We make bearings and gear parts, and robot builders keep asking us for a complete reducer for the elbow and wrist joints of small arms. We want a strain wave (harmonic) gear reducer, sold as a unit without motor or housing.

1. Volume is 12,000 a year. It's a precision product at a middle price: accuracy comes first, but nobody should rework parts by hand to make them fit.
2. Nominal ratio 80. The controllers accept any exact whole number from 78 to 82.
3. Output torque is 34 N·m rated, 74 N·m at repeated peaks and 127 N·m momentarily.
4. The output carries the arm with no other bearing: a tilting moment of 91 N·m.
5. Backlash is at most one minute of arc, or 0.15 mm at half a metre.
6. Life is 5,000 hours at rated torque and 2,000 rpm input.
7. Mass is at most 0.9 kg. Length is at most 41 mm over everything that stands out. The fixed flange may have pockets up to 4 mm deep.
8. Fixed side: 90 mm outside pilot, twelve M3 bolts on an 84 mm circle, and a 70 mm spigot, 2 mm long, on the customer's rear flange.
9. Output side: 70 mm outside pilot and sixteen M3 bolts on a 62 mm circle. All customer bolts are grade 12.9, tightened to 2 N·m.
10. Input: a 14 mm motor shaft with a 5 mm key, from a 200 to 400 W servo. It may enter from either end. It runs true within 0.01 mm and is held both ways along the axis by the customer.
11. Use is indoors, with dust. The customer's covers close the middle at both ends, but the gap between the fixed and turning flanges is exposed. Grease must stay in.
12. Our grinders make only round and flat surfaces and grooves of revolution. Our heat treatment comes after cutting; material that must be hard earlier has to arrive that way.

The designer's answer:

**What the joint asks of the gear**

The torque has to pass through a wall thin enough to flex twice per input turn. At 2,000 rpm for 5,000 hours that's 2 × 2,000 × 60 × 5,000 = 1.2 billion bends, so the flexing part needs endless life at rated torque. The other hard demands are 91 N·m of tilt within 41 mm of length, and one minute of arc without grinding an oval.

**A hat, so that the shaft can enter from either end**

A cup-shaped flexspline turns its diaphragm inward to a boss, which narrows the way for the shaft. The fixed bolts lie on 84 mm, so a cup would also need one more flange to reach them. A hat turns its diaphragm outward to a brim and leaves a 50 mm opening right through. The brim also reaches the 84 mm bolt circle directly. I choose the hat.

The brim and outer ring are held. The circular spline is the output, mounted on the inner ring of the main bearing. With 160 and 162 teeth the ratio is 162 / 2 = 81, in the same sense as the input. If a customer holds the circular spline instead, the outer ring turns backwards at 1/80.

**One row of crossed rollers for the tilt**

Two rows of 5 mm balls could also carry the moment, but with 1 mm between them they take 11 mm along the axis. The groove of one crossed row takes 7 mm. The extra 4 mm would use up all the length that the brief allows. One row of 38 crossed rollers, 5 mm across on a 70 mm circle, takes tilt both ways. The equivalent load is 2 × 91 / 0.070 = 2.6 kN, against a static rating of about 21 kN.

Both rings are 100Cr6 and undivided. A split ring would be easier to fill, but its bolts would then set the fit of the rollers. Instead, the rollers enter through a 7.5 mm radial hole. In the outer ring this hole would open on the 90 mm pilot and need sealing, so it goes in the inner ring. A headed plug closes it, held by a 3 mm dowel. The raceway is ground with the plug in place, so that it runs on flush. Moulded PA6 spacers keep the crossed rollers from rubbing on each other.

**A thin wall that bends and still carries torque**

The bending is imposed, so its stress grows with wall thickness, while shear falls with it. A tube of 0.25 mm at 25.1 mm mean radius sees 127,000 / (2π × 25.1² × 0.25) = 128 MPa of shear at the momentary torque. The diaphragm thins from 0.25 to 0.2 mm halfway out, because the wave warps it. An outside bend of 1.5 mm radius joins it to the tube. I estimate 220 MPa of reversed stress in that bend, against an endurance of 450 MPa for hardened and peened 42CrMo4.

Hardening after hobbing would distort the teeth, and our heat treatment comes late. The forge therefore supplies a thick hat already quenched and tempered. We turn the inside first, then turn the wall thin, hob, peen and grind. The part is cut round; only the cam makes it oval.

**Stub teeth that enter and clear within 0.6 mm**

The cam moves the wall 0.3 mm out and 0.3 mm in, 0.6 mm altogether. Over the balls, 0.35 mm of this is engagement on the long axis and 0.25 mm is clearance on the short one. That calls for stubs 0.47 mm high. A module 0.3 hob with a large profile shift leaves flanks of about 32° near the tips.

The tube cones about its diaphragm, so the wave grows from 0.21 mm at the rear of the teeth to 0.35 mm at the mouth. The flexspline's teeth are tapered to follow it.

The circular spline has a flank arc of 8 mm radius that bears and a tip arc of 0.3 mm that leads the teeth in. Broaching gives both arcs in all 162 gaps. It's ductile iron, which broaches well and avoids steel sliding on like steel.

**A cam we can make without grinding an oval**

The oval is four tangent arcs, fine-milled in one clamping with the 14 mm bore, in C45. A self-aligning coupling between shaft and cam would add pieces and play, and the shaft already runs within 0.01 mm. So cam and hub are one keyed piece.

Milling won't repeat closely enough for the backlash, so the cams are gauged and sorted into nine grades, 0.003 mm apart in lift. Assembly picks the grade that suits the two splines. The middle grade leaves 0.0016 mm a flank: 2 × 0.0016 / 26 = 0.00012 rad, or 25 seconds of arc. Half a grade of error adds about 13 seconds.

The flexible bearing is bought, 37 × 50 × 8 mm with 23 balls. Its 0.012 mm press fit stretches the inner ring with 206,000 × 0.012 / 37 = 67 MPa. A flange on the cam keeps the cage from creeping out at the rear.

**Torque from motor to flange**

Rated output needs 34 / 81 = 0.42 N·m before losses, and I allow about 0.6 N·m. A 200 W servo at 3,000 rpm gives 0.64 N·m. That's too close to an allowance to show that 200 W is enough: the losses have to be measured before release. A 400 W servo gives 1.27 N·m. Peaks need 74 / 81 = 0.91 N·m before losses, so a 200 W motor has to overload for a moment. The gear can be driven backwards, so an axis under weight needs a brake on its motor.

An M3 bolt at 2 N·m pulls with about 2 / (0.2 × 0.003) = 3.3 kN. With a friction coefficient of 0.15, the twelve outer bolts hold 12 × 3,300 × 0.15 × 0.042 = 250 N·m, and the sixteen output bolts hold 245 N·m. Both exceed 127 N·m. The four brim screws and four spline screws only keep the unit together until it's mounted. Two slotted pins clock the spline and leave its centring to the ground pilot.

**Keeping grease in**

A bought 69 × 78 × 5 mm lip seal closes the exposed gap. O-rings close the seams at the brim and at the spline's pilot. The customer's covers close the mesh and the ball bearing. There are no cables or hoses inside; the shaft fills the bore, so the arm's cables pass outside the joint.

**Assembly and service**

1. The inner ring goes into the outer ring. Rollers and spacers are fed in, and the plug is pinned.
2. The seal goes in from the front over a fitting cone, because the ring has room for only a short lead-in.
3. The O-ring and the round flexspline go in from the rear, and the brim is screwed down.
4. The bearing is pressed on the chosen cam, and both go into the flexspline's mouth, squeezed oval.
5. The second O-ring and the circular spline follow while the cam is turned. Then come the pins, and the screws, tightened crosswise.

Four M4 holes in the cam take a puller. Two M3 threads in the front of the outer ring help draw the unit from its seat.

**Check against the brief**

- Volume and fitting: the processes suit 12,000 a year. Cams are selected by gauge and both splines' pilots are ground to their gauged bores, so nothing is fitted by hand. These pairs, and each plug with its ring, must stay together. Price is not costed.
- Ratio: met, 81 with the outer ring held and 80 with the spline held, both within 78 to 82.
- Rated torque: to be tested. The estimated fatigue factor is 1.7 at the tooth roots.
- Peak torque: not met yet. The factor at the tooth roots falls to about 1.0, the weakest point of the design. That leaves nothing for scatter among 12,000 flexsplines a year, and if one breaks, the arm drops even with the motor's brake on. The model that follows doesn't have the stronger roots that this calls for. Before release, the rim under the teeth, the root radius and the tooth form have to be worked out together, for a clear margin at 74 N·m. A thicker rim carries torque better, but it bends harder and loads the flexible bearing more; a rounder root leaves less room for the tips of the circular spline. First articles need an endurance run at 74 N·m.
- Momentary torque: not shown yet, and to be tested with stronger roots. Wound-up teeth clear each other by an estimated 0.026 mm where they enter. But the fatigue factor at their roots falls below 1.0 here, so the stronger roots must be worked out for this load too, and the buyer has to say how often it comes.
- Tilt: met by static rating, 2.6 kN against 21 kN. The dynamic rating of 15 kN gives (15 / 2.6)^(10/3) = about 340 million turns, and 5,000 hours take 7.4 million.
- Backlash: 25 seconds nominal and about 38 at the edge of a grade, to be tested on every unit.
- Life: to be tested. The flexible bearing's basic life is an estimated 6,500 hours.
- Mass: met, at most 0.81 kg of the 0.9 kg allowed.
- Length: met, 37 mm of 41 mm. The brim screw heads stand 3 mm out behind, so the fixed flange needs four pockets, which may be 4 mm deep.
- Mounting faces and shaft: met, from either end. The pilots are 90 and 70 mm, with twelve M3 bolts on 84 mm and sixteen on 62 mm. The 70 mm recess is nearly 4 mm deep for the 2 mm spigot, and the 14 mm bore has a 5 mm keyway.
- Sealing: met in layout; leakage is to be tested. Without the customer's covers the middle is open.
- Our machines: met. No oval is ground, and the flexspline blank arrives hardened.

design.py (build123d, millimetres) builds the pieces and their assembly, and ends with product, the parts list, where each made piece names the folder of its shop programs. Its other words: bodies: what moves as one, the first standing still; joins: how the copies of a body hold; joints: a tree, each at 0 in the pose drawn; couples: gears, screws, belts and cables; followers: pushed along until they touch; order: each copy with the way it comes from, and how far; show: about six seconds of the product at work; stands: false if it is held, hung or bolted down; mounted: what a wall, door or bench holds; hosted: borne by the machine named in part_of; bends: pressed aside as the other moves; part_of: the larger machine; yearly: how many are made in a year; spec: the ratings, loads, sizes and flows of such a product.

FILE: design.py
"""Strain wave reducer of the hat type, frame size 20, ratio 80, with crossed roller bearing and keyed cam.

The oval cam bends the flexible bearing, and this bends the flexspline, whose 160 teeth then mesh in two
opposite zones with the 162 of the circular spline. The flexspline is held, with the outer ring; the circular
spline, on the inner ring, gains two teeth with each turn of the cam. 34 N m rated, 74 peak, 127 momentary.

Every ring is built about z, and those that aren't bought have z = 0 at the rear face of the brim.
"""

import math

from build123d import *


# Stations along the axis
BRIM_FACE = 3
RING_FACE = 20.5
SEAM = 21.5  # between inner ring and circular spline
SPLINE_FACE = 29
CAM_FACE = 29.2
HUB_END = 34

# Edges, fits and holes
EDGE = 0.5  # chamfer of the outside edges
LEAD = 0.3  # lead-in of pilots and bores
SINK = 0.2  # chamfer of the holes
PILOT_PLAY = 0.005  # on the diameter: each spigot is ground to its gauged bore, so the mesh is 0.0025 off centre at most
M3, M4 = (3, 0.5), (4, 0.7)  # diameter, pitch
BOLT_HOLE, SCREW_HOLE = 3.5, 3.4
DRILL_POINT = 140

FLEX_TEETH, RIGID_TEETH = 160, 162
RATIO = RIGID_TEETH / (RIGID_TEETH - FLEX_TEETH)  # 81 with the flexspline held; 80 with the circular spline held
WAVE = 0.3  # how far the cam bends the rings out on its long axis and in on its short one; a little low, which widens the mesh
MODULE, PRESSURE_ANGLE, SHIFT = 0.3, 25, 6  # of the hob, which leaves a true involute on the upper 0.2 of the tooth
TOOTH_H, ROOT_FILLET = 0.47, 0.2
TIP_CLEARANCE, ROOT_CLEARANCE = 0.12, 0.05  # of the circular spline; its tips curve away from the hob's fillet
FLANK_R, TOUCH_DEPTH = 8, 0.18  # the flat arc bears, and meets the involute that far under its tip
TIP_ARC_R, TIP_ARC_H = 0.3, 0.12  # the tight arc leads in the teeth that the torque has wound out of step
FLANK_PLAY = 0.0025  # on the long axis; just beside it 0.0016 is left, a backlash of 25 seconds of arc
TEETH_FROM, TAPER_FROM, REAR_TAPER = 19, 20, 0.72
FLEX_ROOT_R = MODULE * (FLEX_TEETH / 2 + SHIFT - 1.25)
FLEX_TIP_R = FLEX_ROOT_R + TOOTH_H
RIGID_TIP_R = FLEX_ROOT_R + WAVE + TIP_CLEARANCE
RIGID_ROOT_R = FLEX_TIP_R + WAVE + ROOT_CLEARANCE

# Outer ring: pilot 90 h7, 12 bolts M3 on a circle of 84
OUTER_D, OUTER_PCD, OUTER_BOLTS = 90, 84, 12
JACK_HOLES, JACK_ANGLE = 2, 45
BRIM_SCREWS, BRIM_SCREW_ANGLE = 4, 15
JACK_DEPTH, BRIM_TAP_DEPTH, BRIM_SCREW_L = 6, 4, 6
OUTER_BORE = 70.5
BRIM_PILOT_D, BRIM_PILOT_DEPTH = 72, 1.5
BRIM_ORING_D, BRIM_CORD = 75, 1.5
GROOVE_W, GROOVE_DEPTH = 2, 1.15  # squeezes the cord by 23%
GROOVE_PCD = BRIM_ORING_D + BRIM_CORD

# Lip seal: shaft h11, hardened and ground; bore H8
SEAL_D, SEAL_OD, SEAL_W = 69, 78, 5
SEAL_POCKETS, SEAL_POCKET_ANGLE, SEAL_POCKET_PCD = 8, 37, 74.6  # in the recess of its face
SEAL_POCKET = (1.1, 3.9, 0.5)  # across, along and deep
SEAL_SEAT, SEAT_FILLET = 15.2, 0.5
SEAL_LEAD = (0.4, 1.1)  # of the bore, across and along: 20 degrees
LIP_LEAD = (0.75, 1.3)  # of the shaft: 30 degrees, up to the dust lip; a fitting cone makes up the rest of DIN 3760's lead-in

# Crossed roller bearing for a tilting moment of 91 N m: 15 kN dynamic and 21 kN static by ISO 281 and 76
RACE_PCD, RACE_Z = 70, 10
ROLLERS, ROLLER_D, ROLLER_L, ROLLER_EDGE = 38, 5, 4.8, 0.25
RACE_HALF = ROLLER_D / math.sqrt(2)  # from the rollers' circle to the point of a V groove; graded rollers leave no play
RELIEF_W, RELIEF_DEPTH = 0.8, 0.2  # run-out for the grinding wheel, beyond that point
SPACER_W, SPACER_T, SPACER_CORNER, SPACER_WEB = 4.6, 1.6, 1.2, 0.66
SADDLE_R, SADDLE_CROWN = 2.7, 25
ROW_PLAY = 0.5  # on each side of the last roller, which has to pass two saddles

# Loading plug: pinned in the inner ring while their raceway is ground, and kept with that ring
PLUG_D, PLUG_SEAT, PLUG_TO = 7.5, 27.1, 34.4  # its head stops on the seat
PLUG_HEAD_D, PLUG_HEAD_T, PLUG_FLAT = 10, 0.8, 4.2  # the flat, that far from its axis, clocks the V
NOTCH_W, NOTCH_CORNER, FLAT_PLAY = 16, 3, 0.05  # in the ring's bore, with room for fingers beside the head
PIN_D, PIN_L, PIN_R, PIN_SUNK, PIN_LEAD = 3.01, 12, 29.2, 0.2, (0.13, 0.5)  # dowel like ISO 8734, in the first oversize
PIN_OVER, PIN_SEAT_D = 0.005, 3  # m6: snug in the plug, and 0.015 tight in the ring's soft core; both holes H6, ground in line
PIN_CORE, PIN_GROUND, PIN_DRILLED = 2.7, 12.7, 13.3

# Inner ring
INNER_REAR, INNER_BORE = 4.8, 52.6
INNER_CHAMFER = 0.8  # clears the bend of the flexspline
SPLINE_PILOT_D, SPLINE_PILOT_DEPTH = 54, 3
SPLINE_CORD, RECESS_D, RECESS_DEPTH = 1, 56.6, 0.8  # squeezes the cord by 20%
INNER_TAP_DEPTH = 6

# Circular spline: pilot 70 h7, 16 bolts M3 on a circle of 62. Angles count from the loading hole.
SPLINE_D, SPLINE_PCD = 70, 62
SPLINE_BOLTS, SPLINE_BOLT_ANGLE = 16, 11.25
SPARE_BOLTS, SPARE_BOLT_ANGLE = 4, 67.5
SPLINE_SCREWS, SPLINE_SCREW_ANGLE = 4, 22.5
COUNTERBORE_D, COUNTERBORE_DEPTH = 6, 3.3
DOWELS, DOWEL_ANGLE, DOWEL_D = 2, 45, 3
MOUTH_D, MOUTH_DEPTH = 53.8, 0.7  # bevel of the teeth at the face
SPLINE_SCREW_L = 8
DOWEL_L, DOWEL_SEAT, DOWEL_DRILLED = 10, 6, 7  # sprung, so they clock the spline and leave its centring to the pilot
BROACH_BORE = 51.4  # before the teeth are cut

# Flexspline
FLEX_BORE = 50  # drawn round, though the fitted cam springs it oval
TOOTH_BEVEL = (0.4, 0.6)  # across and along
FLEX_LEAD = 0.1  # all that the thin rim allows
BRIM_BORE = 70  # H7, for the buyer's flange
DIAPHRAGM_FACE, DIAPHRAGM_T, DIAPHRAGM_THINNEST = 4.2, 0.25, 0.2  # thin, as the wave warps it twice a turn
TUBE_WALL, BEND_R, BLEND_R = 0.25, 1.5, 0.8  # the bend sees 220 MPa, reversed; hardened and peened it endures 450
RAMP = 1.5  # from the tube up to the tips of the teeth
TUBE_FROM = DIAPHRAGM_FACE + BEND_R

# Cam: bore 14 H7 with a keyway to DIN 6885
CAM_D = 37  # of the circle that is as long as the oval
CAM_PRESS = 0.012  # stretches the bearing's ring with 66 MPa, and holds it with 350 N against a thrust of 130
CAM_GRADES, GRADE_STEP = 9, 0.003  # cams differ in lift, not in girth; one grade changes the backlash by 25 seconds of arc
HUB_D, HUB_FILLET = 21, 0.8
SHAFT_D, KEY_W, KEY_DEPTH = 14, 5, 2.3
KEY_OFFSET = 8  # from the long axis to the keyway
CAM_HOLES, CAM_PCD, CAM_SINK_ANGLE = 4, 27, 118
SHOULDER_D = 38.4
FLANGE_D, FLANGE_REAR, FLANGE_T = 42, 18.2, 1.4  # keeps the cage in
WASHER_RECESS_D, WASHER_RECESS_DEPTH = 34, 0.6  # for the buyer's end washer

# Flexible ball bearing 37 x 50 x 8
BEARING_W, BEARING_EDGE = 8, 0.3
BALLS, BALL_D, BALL_PCD = 23, 5, (CAM_D + FLEX_BORE) / 2
BALL_Z = CAM_FACE - BEARING_W / 2
INNER_LAND_D, OUTER_LAND_D = 39.1, 47.9
CAGE_BORE, CAGE_D, CAGE_FRONT = 40.4, 46.6, 26.6
BALL_GROOVE_R, BALL_PLAY = 2.6, 0.005  # in each groove; the press fit leaves 0.008 of the 0.02 across the bearing
CAM_LIFT = WAVE + 2 * BALL_PLAY - CAM_PRESS / 2  # of the middle grade: it makes up for the play that is left
CAGE_REAR, POCKET_D, POCKET_L = 20, 5.35, 7.6  # on the oval a ball leads and lags its pocket by half the wave

# Cap screws ISO 4762 M3
HEAD_D, HEAD_H, HEAD_EDGE, SOCKET_AF, SOCKET_DEPTH = 5.5, 3, 0.8, 2.5, 1.6

# Slotted spring pins ISO 8752, as parts of their diameter
DOWEL_WALL, DOWEL_SLOT, DOWEL_TAPER = 0.2, 0.12, 0.2

OUTPUT_POSE, WAVE_POSE, CAGE_POSE = 2.5, 74, 92
FIRST_GAP = (WAVE_POSE + 90) / RATIO - OUTPUT_POSE  # of the circular spline, so that the teeth meet on the cam's long axis


def polar(radius, angle):
    return radius * math.cos(math.radians(angle)), radius * math.sin(math.radians(angle))


def outline(*points):
    """The face inside a closed run of corners."""
    with BuildSketch() as sketch:
        with BuildLine():
            Polyline(*points, close=True)
        make_face()
    return sketch.sketch


def corners(sketch, *points):
    """The corners of a sketch that lie at these points."""
    return [min(sketch.vertices(), key=lambda v: math.dist((v.X, v.Y), point)) for point in points]


def hole(diameter, depth, bottom=None, sink=SINK):
    """What a chamfered hole takes away, down from z = 0; its bottom is flat, unless other corners are given for it."""
    r = diameter / 2
    with BuildPart() as tool:
        with BuildSketch(Plane.XZ):
            add(outline((0, 0), (r + sink, 0), (r, -sink), (r, -depth), *(bottom or [(0, -depth)])))
        revolve(axis=Axis.Z)
    return tool.part


def drill_point(diameter, depth):
    return 0, -depth - diameter / 2 / math.tan(math.radians(DRILL_POINT / 2))


def core_depth(thread, depth):
    """A blind thread is drilled three pitches deeper than it is tapped."""
    return depth + 3 * thread[1]


def tapped_hole(thread, depth):
    core, drilled = thread[0] - thread[1], core_depth(thread, depth)
    return hole(thread[0], depth, [(core / 2, -depth), (core / 2, -drilled), drill_point(core, drilled)])


def vee(side):
    """Half section of the V groove, outside (1) or inside (-1) the rollers' circle, with its relief."""
    point = RACE_PCD / 2 + side * RACE_HALF
    flank = [(RACE_PCD / 2, RACE_HALF), (point - side * RELIEF_W / 2, RELIEF_W / 2), (point + side * RELIEF_DEPTH, RELIEF_W / 2)]
    return outline(*[(r, RACE_Z + z) for r, z in flank], *[(r, RACE_Z - z) for r, z in reversed(flank)])


def oval_arcs(radius, lift=WAVE):
    """The wave as four quarter circles, together as long as the circle of that radius: centre, radius and first angle of each."""
    shift = lift * (2 + math.sqrt(2))
    tight, flat = radius + lift - shift, radius - lift + shift
    return [((shift, 0), tight, -45), ((0, -shift), flat, 45), ((-shift, 0), tight, 135), ((0, shift), flat, 225)]


def oval_ring(section, lift=WAVE):
    """A ring of that half section that follows the wave, its long axis along x."""
    with BuildPart() as ring:
        for centre, offset, start in oval_arcs(0, lift):
            placed = Pos(*centre) * Rot(0, 0, start) * Pos(offset, 0) * (Plane.XZ * section)
            revolve(placed, axis=Axis((*centre, 0), (0, 0, 1)), revolution_arc=90)
    return ring.part


def flank_angle(radius):
    """The slope of the flexspline's involute at that radius, in radians."""
    return math.acos(MODULE * FLEX_TEETH / 2 * math.cos(math.radians(PRESSURE_ANGLE)) / radius)


def tooth_half(radius):
    """Half the thickness of a flexspline tooth at that radius."""
    hob, here = math.radians(PRESSURE_ANGLE), flank_angle(radius)
    return radius * ((math.pi / 2 + 2 * SHIFT * math.tan(hob)) / FLEX_TEETH + math.tan(hob) - hob - math.tan(here) + here)


def taper(z):
    """How far the flexspline's teeth stand out from their size over the balls. The tube cones about its diaphragm, so the wave
    grows toward the mouth, and the teeth sink by as much. Behind the balls they rise less, as they mesh beside the long axis there."""
    coning = WAVE * (BALL_Z - max(z, TAPER_FROM)) / (BALL_Z - DIAPHRAGM_FACE)
    return min(coning, REAR_TAPER * coning)


def spline_flank(count):
    """The two arcs that bound a gap of the circular spline, each as points from tip to root. The gap lies along x, and takes a tooth that the wave has lifted."""
    touch, blend = FLEX_TIP_R - TOUCH_DEPTH, RIGID_TIP_R + TIP_ARC_H
    aside, outward = polar(FLANK_R, math.degrees(flank_angle(touch)))
    flank_centre = Vector(touch + WAVE + outward, tooth_half(touch) + FLANK_PLAY + aside)
    tip_centre = flank_centre - Vector(polar(FLANK_R - TIP_ARC_R, math.degrees(math.acos((flank_centre.X - blend) / FLANK_R))))

    def arc(centre, radius, start, end):
        radii = [start + (end - start) * k / (count - 1) for k in range(count)]
        return [(r, math.degrees((centre.Y - math.sqrt(radius**2 - (r - centre.X) ** 2)) / r)) for r in radii]

    return arc(tip_centre, TIP_ARC_R, RIGID_TIP_R, blend), arc(flank_centre, FLANK_R, blend, RIGID_ROOT_R)


def make_outer_ring():
    rim, pilot, seal, bore = OUTER_D / 2, BRIM_PILOT_D / 2, SEAL_OD / 2, OUTER_BORE / 2
    floor = BRIM_FACE + BRIM_PILOT_DEPTH
    with BuildPart() as ring:
        with BuildSketch(Plane.XZ) as section:
            add(outline((pilot, BRIM_FACE), (rim, BRIM_FACE), (rim, RING_FACE), (seal + SEAL_LEAD[0], RING_FACE),
                        (seal, RING_FACE - SEAL_LEAD[1]), (seal, SEAL_SEAT), (bore, SEAL_SEAT), (bore, floor), (pilot, floor)))
            chamfer(corners(section, (rim, BRIM_FACE), (rim, RING_FACE)), EDGE)
            chamfer(corners(section, (pilot, BRIM_FACE), (bore, SEAL_SEAT)), LEAD)
            fillet(corners(section, (seal, SEAL_SEAT)), SEAT_FILLET)
            add(vee(1), mode=Mode.SUBTRACT)
            with Locations((GROOVE_PCD / 2, BRIM_FACE + GROOVE_DEPTH / 2)):
                Rectangle(GROOVE_W, GROOVE_DEPTH, mode=Mode.SUBTRACT)
        revolve(axis=Axis.Z)
        with Locations((0, 0, RING_FACE)):
            with PolarLocations(OUTER_PCD / 2, OUTER_BOLTS):
                add(hole(BOLT_HOLE, RING_FACE - BRIM_FACE), mode=Mode.SUBTRACT)
            with PolarLocations(OUTER_PCD / 2, JACK_HOLES, JACK_ANGLE):
                add(tapped_hole(M3, JACK_DEPTH), mode=Mode.SUBTRACT)
        with Locations((0, 0, BRIM_FACE)):
            with PolarLocations(OUTER_PCD / 2, OUTER_BOLTS):
                add(hole(BOLT_HOLE, 2 * SINK), rotation=(180, 0, 0), mode=Mode.SUBTRACT)
            with PolarLocations(OUTER_PCD / 2, BRIM_SCREWS, BRIM_SCREW_ANGLE):
                add(tapped_hole(M3, BRIM_TAP_DEPTH), rotation=(180, 0, 0), mode=Mode.SUBTRACT)
    return ring.part


def make_inner_ring():
    rim, pilot, recess, bore = SEAL_D / 2, SPLINE_PILOT_D / 2, RECESS_D / 2, INNER_BORE / 2
    step, floor = SEAM - RECESS_DEPTH, SEAM - SPLINE_PILOT_DEPTH
    with BuildPart() as ring:
        with BuildSketch(Plane.XZ) as section:
            add(outline((bore, INNER_REAR), (rim, INNER_REAR), (rim, SEAM - LIP_LEAD[1]), (rim - LIP_LEAD[0], SEAM), (recess, SEAM),
                        (recess, step), (pilot, step), (pilot, floor), (bore, floor)))
            chamfer(corners(section, (rim, INNER_REAR), (pilot, step)), LEAD)
            chamfer(corners(section, (bore, INNER_REAR)), INNER_CHAMFER)
            add(vee(-1), mode=Mode.SUBTRACT)
        revolve(axis=Axis.Z)
        with Locations((0, 0, SEAM)):
            for count, angle in ((SPLINE_BOLTS, SPLINE_BOLT_ANGLE), (SPARE_BOLTS, SPARE_BOLT_ANGLE), (SPLINE_SCREWS, SPLINE_SCREW_ANGLE)):
                with PolarLocations(SPLINE_PCD / 2, count, angle):
                    add(tapped_hole(M3, INNER_TAP_DEPTH), mode=Mode.SUBTRACT)
            with PolarLocations(SPLINE_PCD / 2, DOWELS, DOWEL_ANGLE):
                add(hole(DOWEL_D, DOWEL_DRILLED, [drill_point(DOWEL_D, DOWEL_DRILLED)]), mode=Mode.SUBTRACT)
        with BuildSketch(Plane.XY.offset(INNER_REAR)), Locations((PLUG_SEAT, 0)):
            RectangleRounded(NOTCH_W, NOTCH_W, NOTCH_CORNER, align=(Align.MAX, Align.CENTER))
        extrude(amount=RACE_Z + PLUG_FLAT + FLAT_PLAY - INNER_REAR, mode=Mode.SUBTRACT)
        with Locations(Pos(PLUG_SEAT, 0, RACE_Z) * Rot(0, -90, 0)):  # the rollers are fed through this hole
            add(hole(PLUG_D, rim - PLUG_SEAT, sink=LEAD), mode=Mode.SUBTRACT)
        with Locations((PIN_R, 0, INNER_REAR)):
            bottom = [(PIN_CORE / 2, -PIN_GROUND), (PIN_CORE / 2, -PIN_DRILLED), (0, -PIN_DRILLED)]
            add(hole(PIN_SEAT_D, PIN_GROUND, bottom), rotation=(180, 0, 0), mode=Mode.SUBTRACT)
    return ring.part


def make_loading_plug():
    """Lies as it does in the inner ring, whose raceway runs on flush across its end."""
    r, head, back = (PLUG_D - PILOT_PLAY) / 2, PLUG_HEAD_D / 2, PLUG_SEAT - PLUG_HEAD_T
    with BuildPart() as plug:
        with BuildSketch(Plane.XY.offset(RACE_Z)) as section:
            add(outline((back, 0), (PLUG_TO, 0), (PLUG_TO, r), (PLUG_SEAT, r), (PLUG_SEAT, head), (back, head)))
            chamfer(corners(section, (PLUG_TO, r)), LEAD)
        revolve(axis=Axis((0, 0, RACE_Z), (1, 0, 0)))
        split(bisect_by=Plane.XY.offset(RACE_Z + PLUG_FLAT), keep=Keep.BOTTOM)
        with BuildSketch(Plane.XZ):
            add(vee(-1))
        revolve(axis=Axis.Z, mode=Mode.SUBTRACT)
        with Locations((PIN_R, 0, RACE_Z)):
            Hole(PIN_D / 2)
    return plug.part


def make_roller():
    with BuildPart() as roller:
        Cylinder(ROLLER_D / 2, ROLLER_L)
        fillet(roller.edges().filter_by(GeomType.CIRCLE), ROLLER_EDGE)
    return roller.part


def make_roller_spacer():
    """A pad with two crossed saddles, crowned so that the rollers can follow the curve of the raceway."""
    crown = SPACER_WEB / 2 + SADDLE_R - SADDLE_CROWN
    with BuildPart() as spacer:
        with BuildSketch():
            RectangleRounded(SPACER_W, SPACER_W, SPACER_CORNER)
        extrude(amount=SPACER_T / 2, both=True)
        with Locations(Pos(0, 0, crown) * Rot(90, 0, 0), Pos(0, 0, -crown) * Rot(0, 90, 90)):
            Torus(SADDLE_CROWN, SADDLE_R, mode=Mode.SUBTRACT)
    return spacer.part


def spline_gap():
    """What the broach takes from between two teeth of the circular spline."""
    left, right = ([[polar(r, side * angle) for r, angle in arc] for arc in spline_flank(3)] for side in (1, -1))
    with BuildSketch() as gap:
        with BuildLine():
            for arc in left + right:
                ThreePointArc(*arc)
            Line(left[-1][-1], right[-1][-1])
            Line(right[0][0], left[0][0])
        make_face()
    return gap.sketch


def make_circular_spline():
    rim, pilot, bore = SPLINE_D / 2, (SPLINE_PILOT_D - PILOT_PLAY) / 2, BROACH_BORE / 2
    flange = SPLINE_FACE - SEAM
    with BuildPart() as spline:
        with BuildSketch(Plane.XZ) as section:
            add(outline((bore, TEETH_FROM), (pilot, TEETH_FROM), (pilot, SEAM), (rim, SEAM), (rim, SPLINE_FACE), (MOUTH_D / 2, SPLINE_FACE),
                        (bore, SPLINE_FACE - MOUTH_DEPTH)))
            chamfer(corners(section, (rim, SEAM), (rim, SPLINE_FACE), (bore, TEETH_FROM)), EDGE)
            chamfer(corners(section, (pilot, TEETH_FROM)), LEAD)
        revolve(axis=Axis.Z)
        with Locations((0, 0, SPLINE_FACE)):
            for count, angle in ((SPLINE_BOLTS, SPLINE_BOLT_ANGLE), (SPARE_BOLTS, SPARE_BOLT_ANGLE)):
                with PolarLocations(SPLINE_PCD / 2, count, angle):
                    add(hole(BOLT_HOLE, flange), mode=Mode.SUBTRACT)
            with PolarLocations(SPLINE_PCD / 2, DOWELS, DOWEL_ANGLE):
                add(hole(DOWEL_D, flange), mode=Mode.SUBTRACT)
            with PolarLocations(SPLINE_PCD / 2, SPLINE_SCREWS, SPLINE_SCREW_ANGLE):
                add(hole(COUNTERBORE_D, COUNTERBORE_DEPTH), mode=Mode.SUBTRACT)
                Hole(SCREW_HOLE / 2, flange)
        with BuildSketch(Plane.XY.offset(TEETH_FROM)):
            Circle(RIGID_TIP_R)
            with PolarLocations(0, RIGID_TEETH, FIRST_GAP):
                add(spline_gap())
        extrude(amount=SPLINE_FACE - TEETH_FROM, mode=Mode.SUBTRACT)
    return spline.part


def tooth_tips():
    """The line of the flexspline's tips, from the ramp to the bevel."""
    return [(FLEX_TIP_R + taper(z), z) for z in (TEETH_FROM, TAPER_FROM, BALL_Z, SPLINE_FACE - TOOTH_BEVEL[1])]


def tooth_gap():
    """What the hob takes from between two teeth of the flexspline: straight at the rear, sinking toward the mouth."""
    root, tip = ((r, math.pi * r / FLEX_TEETH - tooth_half(r)) for r in (FLEX_ROOT_R, FLEX_TIP_R + TIP_CLEARANCE))
    stations = (TEETH_FROM - RAMP, TAPER_FROM, BALL_Z, CAM_FACE)
    with BuildPart() as gap:
        for start, end in zip(stations, stations[1:]):
            with BuildSketch(Plane((taper(start), 0, start))) as section:
                add(outline((tip[0], -tip[1]), tip, root, (root[0], -root[1])))
                fillet(section.vertices().group_by(Axis.X)[0], ROOT_FILLET)
            slant = Vector(taper(end) - taper(start), 0, end - start)
            extrude(amount=slant.length, dir=slant.normalized())
    return gap.part


def make_flexspline():
    """Drawn free and round, as it is cut, so the oval bearing stands WAVE into its wall on the long axis.

    In the unit the wall over the balls springs out by that much there, which puts the teeth 0.35 deep into
    mesh, and in by as much on the short axis, where the tips pass each other by 0.25 (0.11 at their rear end).
    """
    rim, pilot, recess = OUTER_D / 2, (BRIM_PILOT_D - PILOT_PLAY) / 2, BRIM_BORE / 2
    inside, outside, back = FLEX_BORE / 2, FLEX_BORE / 2 + TUBE_WALL, DIAPHRAGM_FACE - DIAPHRAGM_T
    heel, blend = (inside + TUBE_FROM - back, back), (recess - BLEND_R, back)
    gap = tooth_gap()
    with BuildPart() as flexspline:
        with BuildSketch(Plane.XZ) as section:
            with BuildLine():
                Polyline((recess, back - BLEND_R), (recess, 0), (rim, 0), (rim, BRIM_FACE), (pilot, BRIM_FACE), (pilot, DIAPHRAGM_FACE),
                         (outside + BEND_R, DIAPHRAGM_FACE))
                RadiusArc((outside + BEND_R, DIAPHRAGM_FACE), (outside, TUBE_FROM), BEND_R)
                Polyline((outside, TUBE_FROM), (outside, TEETH_FROM - RAMP), *tooth_tips(), (FLEX_TIP_R - TOOTH_BEVEL[0], SPLINE_FACE),
                         (inside, SPLINE_FACE), (inside, TUBE_FROM))
                RadiusArc((inside, TUBE_FROM), heel, back - TUBE_FROM)
                ThreePointArc(heel, ((heel[0] + blend[0]) / 2, DIAPHRAGM_FACE - DIAPHRAGM_THINNEST), blend)  # thinnest between the two bends
                RadiusArc(blend, (recess, back - BLEND_R), BLEND_R)
            make_face()
            chamfer(corners(section, (rim, 0)), EDGE)
            chamfer(corners(section, (rim, BRIM_FACE), (recess, 0), (pilot, DIAPHRAGM_FACE)), LEAD)
            chamfer(corners(section, (inside, SPLINE_FACE)), FLEX_LEAD)
        revolve(axis=Axis.Z)
        for count, angle, diameter in ((OUTER_BOLTS, 0, BOLT_HOLE), (BRIM_SCREWS, BRIM_SCREW_ANGLE, SCREW_HOLE)):
            with PolarLocations(OUTER_PCD / 2, count, angle):
                add(hole(diameter, BRIM_FACE), rotation=(180, 0, 0), mode=Mode.SUBTRACT)
        with PolarLocations(0, FLEX_TEETH):
            add(gap, mode=Mode.SUBTRACT)
    return flexspline.part


def make_cam():
    """The keyway lies along x."""
    hub, shaft, web, lobe = HUB_D / 2, SHAFT_D / 2, CAM_PCD / 2, (CAM_D + CAM_PRESS) / 2
    rear, flange, seat = FLANGE_REAR + WASHER_RECESS_DEPTH, FLANGE_REAR + FLANGE_T, CAM_FACE - BEARING_W
    with BuildPart() as cam:
        with BuildSketch(Plane.XZ) as section:
            add(outline((shaft, rear), (WASHER_RECESS_D / 2 - WASHER_RECESS_DEPTH, rear), (WASHER_RECESS_D / 2, FLANGE_REAR),
                        (FLANGE_D / 2, FLANGE_REAR), (FLANGE_D / 2, flange), (SHOULDER_D / 2, flange), (SHOULDER_D / 2, seat),
                        (web, seat), (web, CAM_FACE), (hub, CAM_FACE), (hub, HUB_END), (shaft, HUB_END)))
            chamfer(corners(section, (hub, HUB_END), (shaft, HUB_END), (shaft, rear)), EDGE)
            fillet(corners(section, (hub, CAM_FACE)), HUB_FILLET)
        revolve(axis=Axis.Z)
        oval = oval_ring(outline((web - 2 * WAVE, seat), (lobe, seat), (lobe, CAM_FACE - EDGE), (lobe - EDGE, CAM_FACE),
                                 (web - 2 * WAVE, CAM_FACE)), CAM_LIFT)
        add(oval, rotation=(0, 0, -KEY_OFFSET))
        with Locations((0, 0, CAM_FACE)), PolarLocations(CAM_PCD / 2, CAM_HOLES, -KEY_OFFSET):
            CounterSinkHole(M4[0] / 2, M4[0] / 2 + SINK, CAM_FACE - rear, CAM_SINK_ANGLE)
        with BuildSketch():
            Rectangle(shaft + KEY_DEPTH, KEY_W, align=(Align.MIN, Align.CENTER))
        extrude(amount=HUB_END, mode=Mode.SUBTRACT)
    return cam.part


def flexible_ring(seat_d, land_d):
    """A ring of the flexible bearing as the cam bends it, with its middle plane at z = 0."""
    side = math.copysign(1, seat_d - land_d)
    with BuildSketch() as section:
        with Locations(((seat_d + land_d) / 4, 0)):
            Rectangle(abs(seat_d - land_d) / 2, BEARING_W)
        chamfer(corners(section, (seat_d / 2, BEARING_W / 2), (seat_d / 2, -BEARING_W / 2)), BEARING_EDGE)
        with Locations((BALL_PCD / 2 + side * (BALL_D / 2 + BALL_PLAY - BALL_GROOVE_R), 0)):
            Circle(BALL_GROOVE_R, mode=Mode.SUBTRACT)
    return oval_ring(section.sketch)


def make_flexible_inner_ring():
    return flexible_ring(CAM_D, INNER_LAND_D)


def make_flexible_outer_ring():
    return flexible_ring(FLEX_BORE, OUTER_LAND_D)


def make_ball():
    with BuildPart() as ball:
        Sphere(BALL_D / 2)
    return ball.part


def make_ball_cage():
    """A round comb that snaps over the balls; its pockets are wide, and long radially, so the balls can follow the wave."""
    with BuildPart() as pocket:
        with BuildSketch():
            Ellipse(POCKET_L / 2, POCKET_D / 2)
            split(bisect_by=Plane.XZ)
        revolve(axis=Axis.X)
    with BuildPart() as cage:
        with BuildSketch(Plane.XY.offset(CAGE_REAR - BALL_Z)):
            Circle(CAGE_D / 2)
            Circle(CAGE_BORE / 2, mode=Mode.SUBTRACT)
        extrude(amount=CAGE_FRONT - CAGE_REAR)
        with PolarLocations(BALL_PCD / 2, BALLS):
            add(pocket.part, rotation=(-90, 0, 0), mode=Mode.SUBTRACT)
    return cage.part


def make_lip_seal():
    """The air side, with its rim, recess and dust lip, lies on z = 0; the sprung lip faces the grease. Points count out from the shaft."""
    room = (SEAL_OD - SEAL_D) / 2
    case = [(1.5, 0), (1.9, 0), (2.1, -0.2), (3.5, -0.2), (3.7, 0), (4.2, 0), (room, -0.4), (room, 0.7 - SEAL_W), (4.1, -SEAL_W),
            (3.4, -SEAL_W), (3.4, -1.3)]
    lips = [(1.5, -1.3), (1.2, -2), (1.3, -2.9), (1.6, -4.2), (1.5, -4.6), (0.9, -4.6), (0, -3.7), (0.6, -2), (0.6, -1.2),
            (0, -0.4), (0, -0.1), (1.2, -0.7)]
    with BuildPart() as seal:
        with BuildSketch(Plane.XZ), Locations((SEAL_D / 2, 0)):
            add(outline(*case, *lips))
            with Locations((1.6, -3.4)):
                Circle(0.5)  # the garter spring
        revolve(axis=Axis.Z)
        with BuildSketch(), PolarLocations(SEAL_POCKET_PCD / 2, SEAL_POCKETS, SEAL_POCKET_ANGLE):
            Rectangle(*SEAL_POCKET[:2])
        extrude(amount=-SEAL_POCKET[2], mode=Mode.SUBTRACT)
    return seal.part


def o_ring(diameter, cord):
    with BuildPart() as ring:
        Torus((diameter + cord) / 2, cord / 2)
    return ring.part


def make_brim_o_ring():
    return o_ring(BRIM_ORING_D, BRIM_CORD)


def make_spline_o_ring():
    return o_ring(SPLINE_PILOT_D, SPLINE_CORD)


def cap_screw(length):
    with BuildPart() as screw:
        with BuildSketch(Plane.XZ) as section:
            add(outline((0, -length), (M3[0] / 2, -length), (M3[0] / 2, 0), (HEAD_D / 2, 0), (HEAD_D / 2, HEAD_H), (0, HEAD_H)))
            chamfer(corners(section, (M3[0] / 2, -length)), LEAD)
            fillet(corners(section, (HEAD_D / 2, HEAD_H)), HEAD_EDGE)
        revolve(axis=Axis.Z)
        with BuildSketch(Plane.XY.offset(HEAD_H)):
            RegularPolygon(SOCKET_AF / 2, 6, major_radius=False)
        extrude(amount=-SOCKET_DEPTH, mode=Mode.SUBTRACT)
    return screw.part


def make_spline_screw():
    return cap_screw(SPLINE_SCREW_L)


def make_brim_screw():
    return cap_screw(BRIM_SCREW_L)


def make_dowel():
    """A spring pin as it sits in its hole, with the slot toward +y."""
    r, wall, end = DOWEL_D / 2, DOWEL_D * DOWEL_WALL, DOWEL_D * DOWEL_TAPER
    with BuildPart() as pin:
        with BuildSketch(Plane.XZ):
            add(outline((r - wall, 0), (r - wall / 2, 0), (r, end), (r, DOWEL_L - end), (r - wall / 2, DOWEL_L), (r - wall, DOWEL_L)))
        revolve(axis=Axis.Z)
        with BuildSketch():
            Rectangle(DOWEL_D * DOWEL_SLOT, DOWEL_D, align=(Align.CENTER, Align.MIN))
        extrude(amount=DOWEL_L, mode=Mode.SUBTRACT)
    return pin.part


def make_plug_pin():
    r, (across, along) = (PIN_D + PIN_OVER) / 2, PIN_LEAD
    with BuildPart() as pin:
        with BuildSketch(Plane.XZ):
            add(outline((0, 0), (r - across, 0), (r, along), (r, PIN_L - along), (r - across, PIN_L), (0, PIN_L)))
        revolve(axis=Axis.Z)
    return pin.part


def on_circle(diameter, count, first, z):
    return [Rot(0, 0, first + k * 360 / count) * Pos(diameter / 2, 0, z) for k in range(count)]


def ball_place(k):
    """A ball in its pocket, on the oval path between the rings."""
    angle = CAGE_POSE + k * 360 / BALLS
    turn = (angle - WAVE_POSE + 45) % 360
    centre, r, _ = oval_arcs(BALL_PCD / 2)[int(turn // 90)]
    along = Vector(centre).dot(Vector(polar(1, turn - 45)))
    return Pos(*polar(along + math.sqrt(r**2 - math.hypot(*centre) ** 2 + along**2), angle), BALL_Z)


def race_angle(k):
    """Rollers take the even places round the raceway and spacers the odd ones, from the loading hole, where the row's play is gathered."""
    first = 180 / ROLLERS + math.degrees(ROW_PLAY / (RACE_PCD / 2))
    return 180 + (k - ROLLERS) * (180 - first) / (ROLLERS - 1) if k else 0


def race_place(k):
    """Each roller is crossed to the one before."""
    return Rot(0, 0, race_angle(k)) * Pos(RACE_PCD / 2, 0, RACE_Z) * Rot(0, 45 + 90 * (k // 2 % 2), 0)


HOUSING = Location(Plane((0, 0, OUTER_D / 2), x_dir=(0, 1, 0), z_dir=(1, 0, 0)))  # on its rim, the front toward +x
OUTPUT = HOUSING * Rot(0, 0, OUTPUT_POSE)

if __name__ == "__main__":
    bearing = HOUSING * Pos(0, 0, BALL_Z)
    roller, spacer, ball, dowel = make_roller(), make_roller_spacer(), make_ball(), make_dowel()
    spline_screw, brim_screw = make_spline_screw(), make_brim_screw()
    assembly = Compound(children=[
        HOUSING * make_outer_ring(),  # Outer ring-1
        OUTPUT * make_inner_ring(),  # Inner ring-1
        *[OUTPUT * race_place(2 * k) * roller for k in range(ROLLERS)],  # Roller
        *[OUTPUT * race_place(2 * k + 1) * Rot(-90, 0, 0) * spacer for k in range(ROLLERS)],  # Roller spacer
        OUTPUT * make_loading_plug(),  # Loading plug-1
        OUTPUT * Pos(PIN_R, 0, INNER_REAR + PIN_SUNK) * make_plug_pin(),  # Plug pin-1
        HOUSING * Pos(0, 0, SEAL_SEAT + SEAL_W) * make_lip_seal(),  # Lip seal-1
        *[OUTPUT * place * dowel for place in on_circle(SPLINE_PCD, DOWELS, DOWEL_ANGLE, SEAM - DOWEL_SEAT)],  # Dowel
        OUTPUT * Pos(0, 0, SEAM - RECESS_DEPTH / 2) * make_spline_o_ring(),  # Spline O-ring-1
        OUTPUT * make_circular_spline(),  # Circular spline-1
        *[OUTPUT * place * spline_screw for place in on_circle(SPLINE_PCD, SPLINE_SCREWS, SPLINE_SCREW_ANGLE, SPLINE_FACE - COUNTERBORE_DEPTH)],  # Spline screw
        HOUSING * Pos(0, 0, BRIM_FACE + GROOVE_DEPTH / 2) * make_brim_o_ring(),  # Brim O-ring-1
        HOUSING * make_flexspline(),  # Flexspline-1
        *[HOUSING * place * Rot(180, 0, 0) * brim_screw for place in on_circle(OUTER_PCD, BRIM_SCREWS, BRIM_SCREW_ANGLE, 0)],  # Brim screw
        HOUSING * Rot(0, 0, WAVE_POSE + KEY_OFFSET + 180) * make_cam(),  # Cam-1
        bearing * Rot(0, 0, WAVE_POSE) * make_flexible_inner_ring(),  # Flexible inner ring-1
        bearing * Rot(0, 0, WAVE_POSE) * make_flexible_outer_ring(),  # Flexible outer ring-1
        bearing * Rot(0, 0, CAGE_POSE) * make_ball_cage(),  # Ball cage-1
        *[HOUSING * ball_place(k) * ball for k in range(BALLS)],  # Ball
    ])

MAIN_AXIS = {"at": [RACE_Z, 0, OUTER_D / 2], "axis": [1, 0, 0]}
FRONT, REAR, INWARD = [1, 0, 0], [-1, 0, 0], [0, *polar(-1, OUTPUT_POSE)]
BALL_ORBIT = (1 - BALL_D / BALL_PCD) / 2  # of the input's turn
ROLLER_ORBIT = (1 - ROLLER_D / math.sqrt(2) / RACE_PCD) / 2  # of the output's turn
FLEXIBLE_BEARING = f"flexible ball bearing {CAM_D} x {FLEX_BORE} x {BEARING_W}"
STEEL = "bright steel"


def copies(name, count):
    return [f"{name}-{k + 1}" for k in range(count)]


def feed(k):
    """A roller or spacer goes in through the loading hole and is pushed round to its place."""
    step = {"put": [f"{('Roller', 'Roller spacer')[k % 2]}-{k // 2 + 1}"], "from": INWARD, "travel": 15}
    return {**step, "turn": {**MAIN_AXIS, "angle": 180 - (race_angle(k) + 180) % 360}} if k else step


def ball_slide(k):
    """A ball rides out and in along its pocket as the wave passes."""
    place = ball_place(k).position
    lift, reach = math.hypot(place.X, place.Y) - BALL_PCD / 2, WAVE + BALL_PLAY
    return {"name": f"ball {k + 1}", "type": "slide", "on": "ball cage", "moves": f"ball {k + 1}", "at": [BALL_Z, place.X, OUTER_D / 2 + place.Y],
            "axis": [0, *polar(1, CAGE_POSE + k * 360 / BALLS)], "range": [-reach - lift, reach - lift]}


def run(turns, seconds):
    """The cam makes so many turns; balls and rollers roll along between their rings."""
    angle = 360 * turns
    return {"move": {"input": angle, "balls": angle * BALL_ORBIT, "rollers": angle / RATIO * ROLLER_ORBIT}, "seconds": seconds, "steady": True}


# It is sold with no motor, brake, encoder or cable, so it has no drives and no electrics.
product = {
    "name": "Strain wave reducer 20-80, hat type",
    "yearly": 12000,
    "part_of": "robot joint",
    "stands": False,
    "mounted": ["Outer ring-1"],
    "pieces": {
        "Outer ring": {"folder": "outer_ring", "material": "bearing steel 100Cr6", "finish": STEEL},
        "Inner ring": {"folder": "inner_ring", "material": "bearing steel 100Cr6", "finish": STEEL},
        "Loading plug": {"folder": "loading_plug", "material": "bearing steel 100Cr6", "finish": STEEL},
        "Roller spacer": {"folder": "roller_spacer", "material": "PA6", "finish": "white plastic"},
        "Circular spline": {"folder": "circular_spline", "material": "ductile iron", "finish": STEEL},
        "Flexspline": {"folder": "flexspline", "material": "alloy steel 42CrMo4", "finish": STEEL},
        "Cam": {"folder": "cam", "material": "steel C45", "finish": STEEL},
        "Roller": {"bought": f"bearing roller {ROLLER_D} x {ROLLER_L}, hardened and ground", "material": "bearing steel", "finish": STEEL, "grams": 0.74},
        "Flexible inner ring": {"bought": FLEXIBLE_BEARING, "material": "bearing steel", "finish": STEEL, "grams": 7.3},
        "Flexible outer ring": {"bought": FLEXIBLE_BEARING, "material": "bearing steel", "finish": STEEL, "grams": 9.4},
        "Ball cage": {"bought": FLEXIBLE_BEARING, "material": "PA6-GF30", "finish": "#42322c plastic", "grams": 2},
        "Ball": {"bought": FLEXIBLE_BEARING, "material": "bearing steel", "finish": "chrome", "grams": 0.51},
        "Lip seal": {"bought": f"rotary shaft seal {SEAL_D} x {SEAL_OD} x {SEAL_W}, type AS, nbr", "material": "rubber NBR", "finish": "black rubber", "grams": 9},
        "Brim O-ring": {"bought": f"ORING {BRIM_ORING_D}x{BRIM_CORD}", "material": "rubber NBR"},
        "Spline O-ring": {"bought": f"ORING {SPLINE_PILOT_D}x{SPLINE_CORD}", "material": "rubber NBR"},
        "Spline screw": {"bought": f"ISO4762 M3x{SPLINE_SCREW_L}", "finish": "zinc steel"},
        "Brim screw": {"bought": f"ISO4762 M3x{BRIM_SCREW_L}", "finish": "blackened steel"},
        "Dowel": {"bought": f"slotted spring pin ISO 8752 {DOWEL_D} x {DOWEL_L}, heavy duty", "material": "spring steel", "finish": "blackened steel", "grams": 0.33},
        "Plug pin": {"bought": f"hardened dowel pin {PIN_D} m6 x {PIN_L}, steel, oversize", "material": "hardened steel, 60 HRC", "finish": "ground steel", "grams": 0.66},
    },
    "bodies": {
        "housing": ["Outer ring-1", "Flexspline-1", "Lip seal-1", "Brim O-ring-1", *copies("Brim screw", BRIM_SCREWS)],
        # The oval of the flexible outer ring goes round with the cam, though its steel stays with the flexspline
        "wave generator": ["Cam-1", "Flexible inner ring-1", "Flexible outer ring-1"],
        "ball cage": ["Ball cage-1"],
        **{f"ball {k + 1}": [f"Ball-{k + 1}"] for k in range(BALLS)},
        "output": ["Inner ring-1", "Circular spline-1", "Loading plug-1", "Plug pin-1", "Spline O-ring-1", *copies("Dowel", DOWELS), *copies("Spline screw", SPLINE_SCREWS)],
        "roller set": [*copies("Roller", ROLLERS), *copies("Roller spacer", ROLLERS)],
    },
    "joins": [
        ["Lip seal-1", "Outer ring-1", "press"],
        ["Plug pin-1", "Inner ring-1", "press"],
        ["Plug pin-1", "Loading plug-1", "press"],
        *[[name, ring, "press"] for name in copies("Dowel", DOWELS) for ring in ("Inner ring-1", "Circular spline-1")],
        ["Flexible inner ring-1", "Cam-1", "press"],
    ],
    "joints": [
        # The motor's shaft carries the cam, within 0.01 of the axis, and holds it both ways along it
        {"name": "input", "type": "hinge", "on": "housing", "moves": "wave generator", **MAIN_AXIS, "hosted": True},
        {"name": "output", "type": "hinge", "on": "housing", "moves": "output", **MAIN_AXIS},
        {"name": "balls", "type": "hinge", "on": "housing", "moves": "ball cage", **MAIN_AXIS},
        *[ball_slide(k) for k in range(BALLS)],
        {"name": "rollers", "type": "hinge", "on": "housing", "moves": "roller set", **MAIN_AXIS},
    ],
    # The teeth that mesh are those of the two splines; the flexible outer ring drives them, by lifting the flexspline's into the other's
    "couples": [{"follows": "output", "drive": "input", "ratio": 1 / RATIO, "between": ["Circular spline-1", "Flexible outer ring-1"]}],
    "followers": [{"joint": f"ball {k + 1}", "between": [f"Ball-{k + 1}", "Flexible inner ring-1"], "toward": -1} for k in range(BALLS)],
    "bends": [["Flexspline-1", "Flexible outer ring-1"]],
    "order": [
        {"put": ["Outer ring-1"]},
        {"put": ["Inner ring-1"], "from": FRONT, "travel": 25},
        *[feed(k) for k in sorted(range(2 * ROLLERS), key=lambda k: abs(k - ROLLERS))],
        {"put": ["Loading plug-1"], "from": INWARD, "travel": 15},  # its flat toward the front, until its head stops
        {"put": ["Plug pin-1"], "from": REAR, "travel": 20},
        {"put": ["Lip seal-1"], "from": FRONT, "travel": 15},  # greased, over a fitting cone of 64 to 69 that stands in the spline's pilot
        {"put": ["Brim O-ring-1"], "from": REAR, "travel": 15},
        {"put": ["Flexspline-1"], "from": REAR, "travel": 35},  # round, with 0.4 of room in the inner ring
        {"put": copies("Brim screw", BRIM_SCREWS), "from": REAR, "travel": 15},  # with thread locker; the buyer's 12 bolts carry the torque
        {"group": "wave generator", "steps": [
            {"put": ["Cam-1"]},  # of the grade that the two splines ask for, gauged over pins
            {"put": ["Flexible inner ring-1", "Flexible outer ring-1", "Ball cage-1", *copies("Ball", BALLS)], "from": FRONT, "travel": 20},  # comes round, and the cam bends it
        ]},
        {"put": ["@wave generator"], "from": FRONT, "travel": 20},  # into the flexspline's free mouth, which fingers squeeze oval
        {"put": ["Spline O-ring-1"], "from": FRONT, "travel": 15},
        {"put": ["Circular spline-1"], "from": FRONT, "travel": 20},  # over the oval teeth, which it meets in two opposite zones; the cam is turned as it goes on
        {"put": copies("Dowel", DOWELS), "from": FRONT, "travel": 20},
        {"put": copies("Spline screw", SPLINE_SCREWS), "from": FRONT, "travel": 20},  # crosswise while the cam turns, to 2 N m, with thread locker
    ],
    "show": [run(1, 2), run(RATIO / 6, 4)],
    "spec": {
        "grams": 810,
        "size": [HUB_END + HEAD_H, OUTER_D, OUTER_D],
        "mates": [["Outer ring-1", f"PCD {OUTER_PCD}"], ["Circular spline-1", f"PCD {SPLINE_PCD}"], ["Cam-1", f"PCD {CAM_PCD}"]],
        "loads": [
            {"joint": "output", "newton_metres": 127},
            {"on": "Circular spline-1", "newtons": 4800, "way": [0, 0, -1], "at": [SPLINE_FACE, 0, OUTER_D / 2]},  # tilts the main bearing with 91 N m
        ],
    },
}
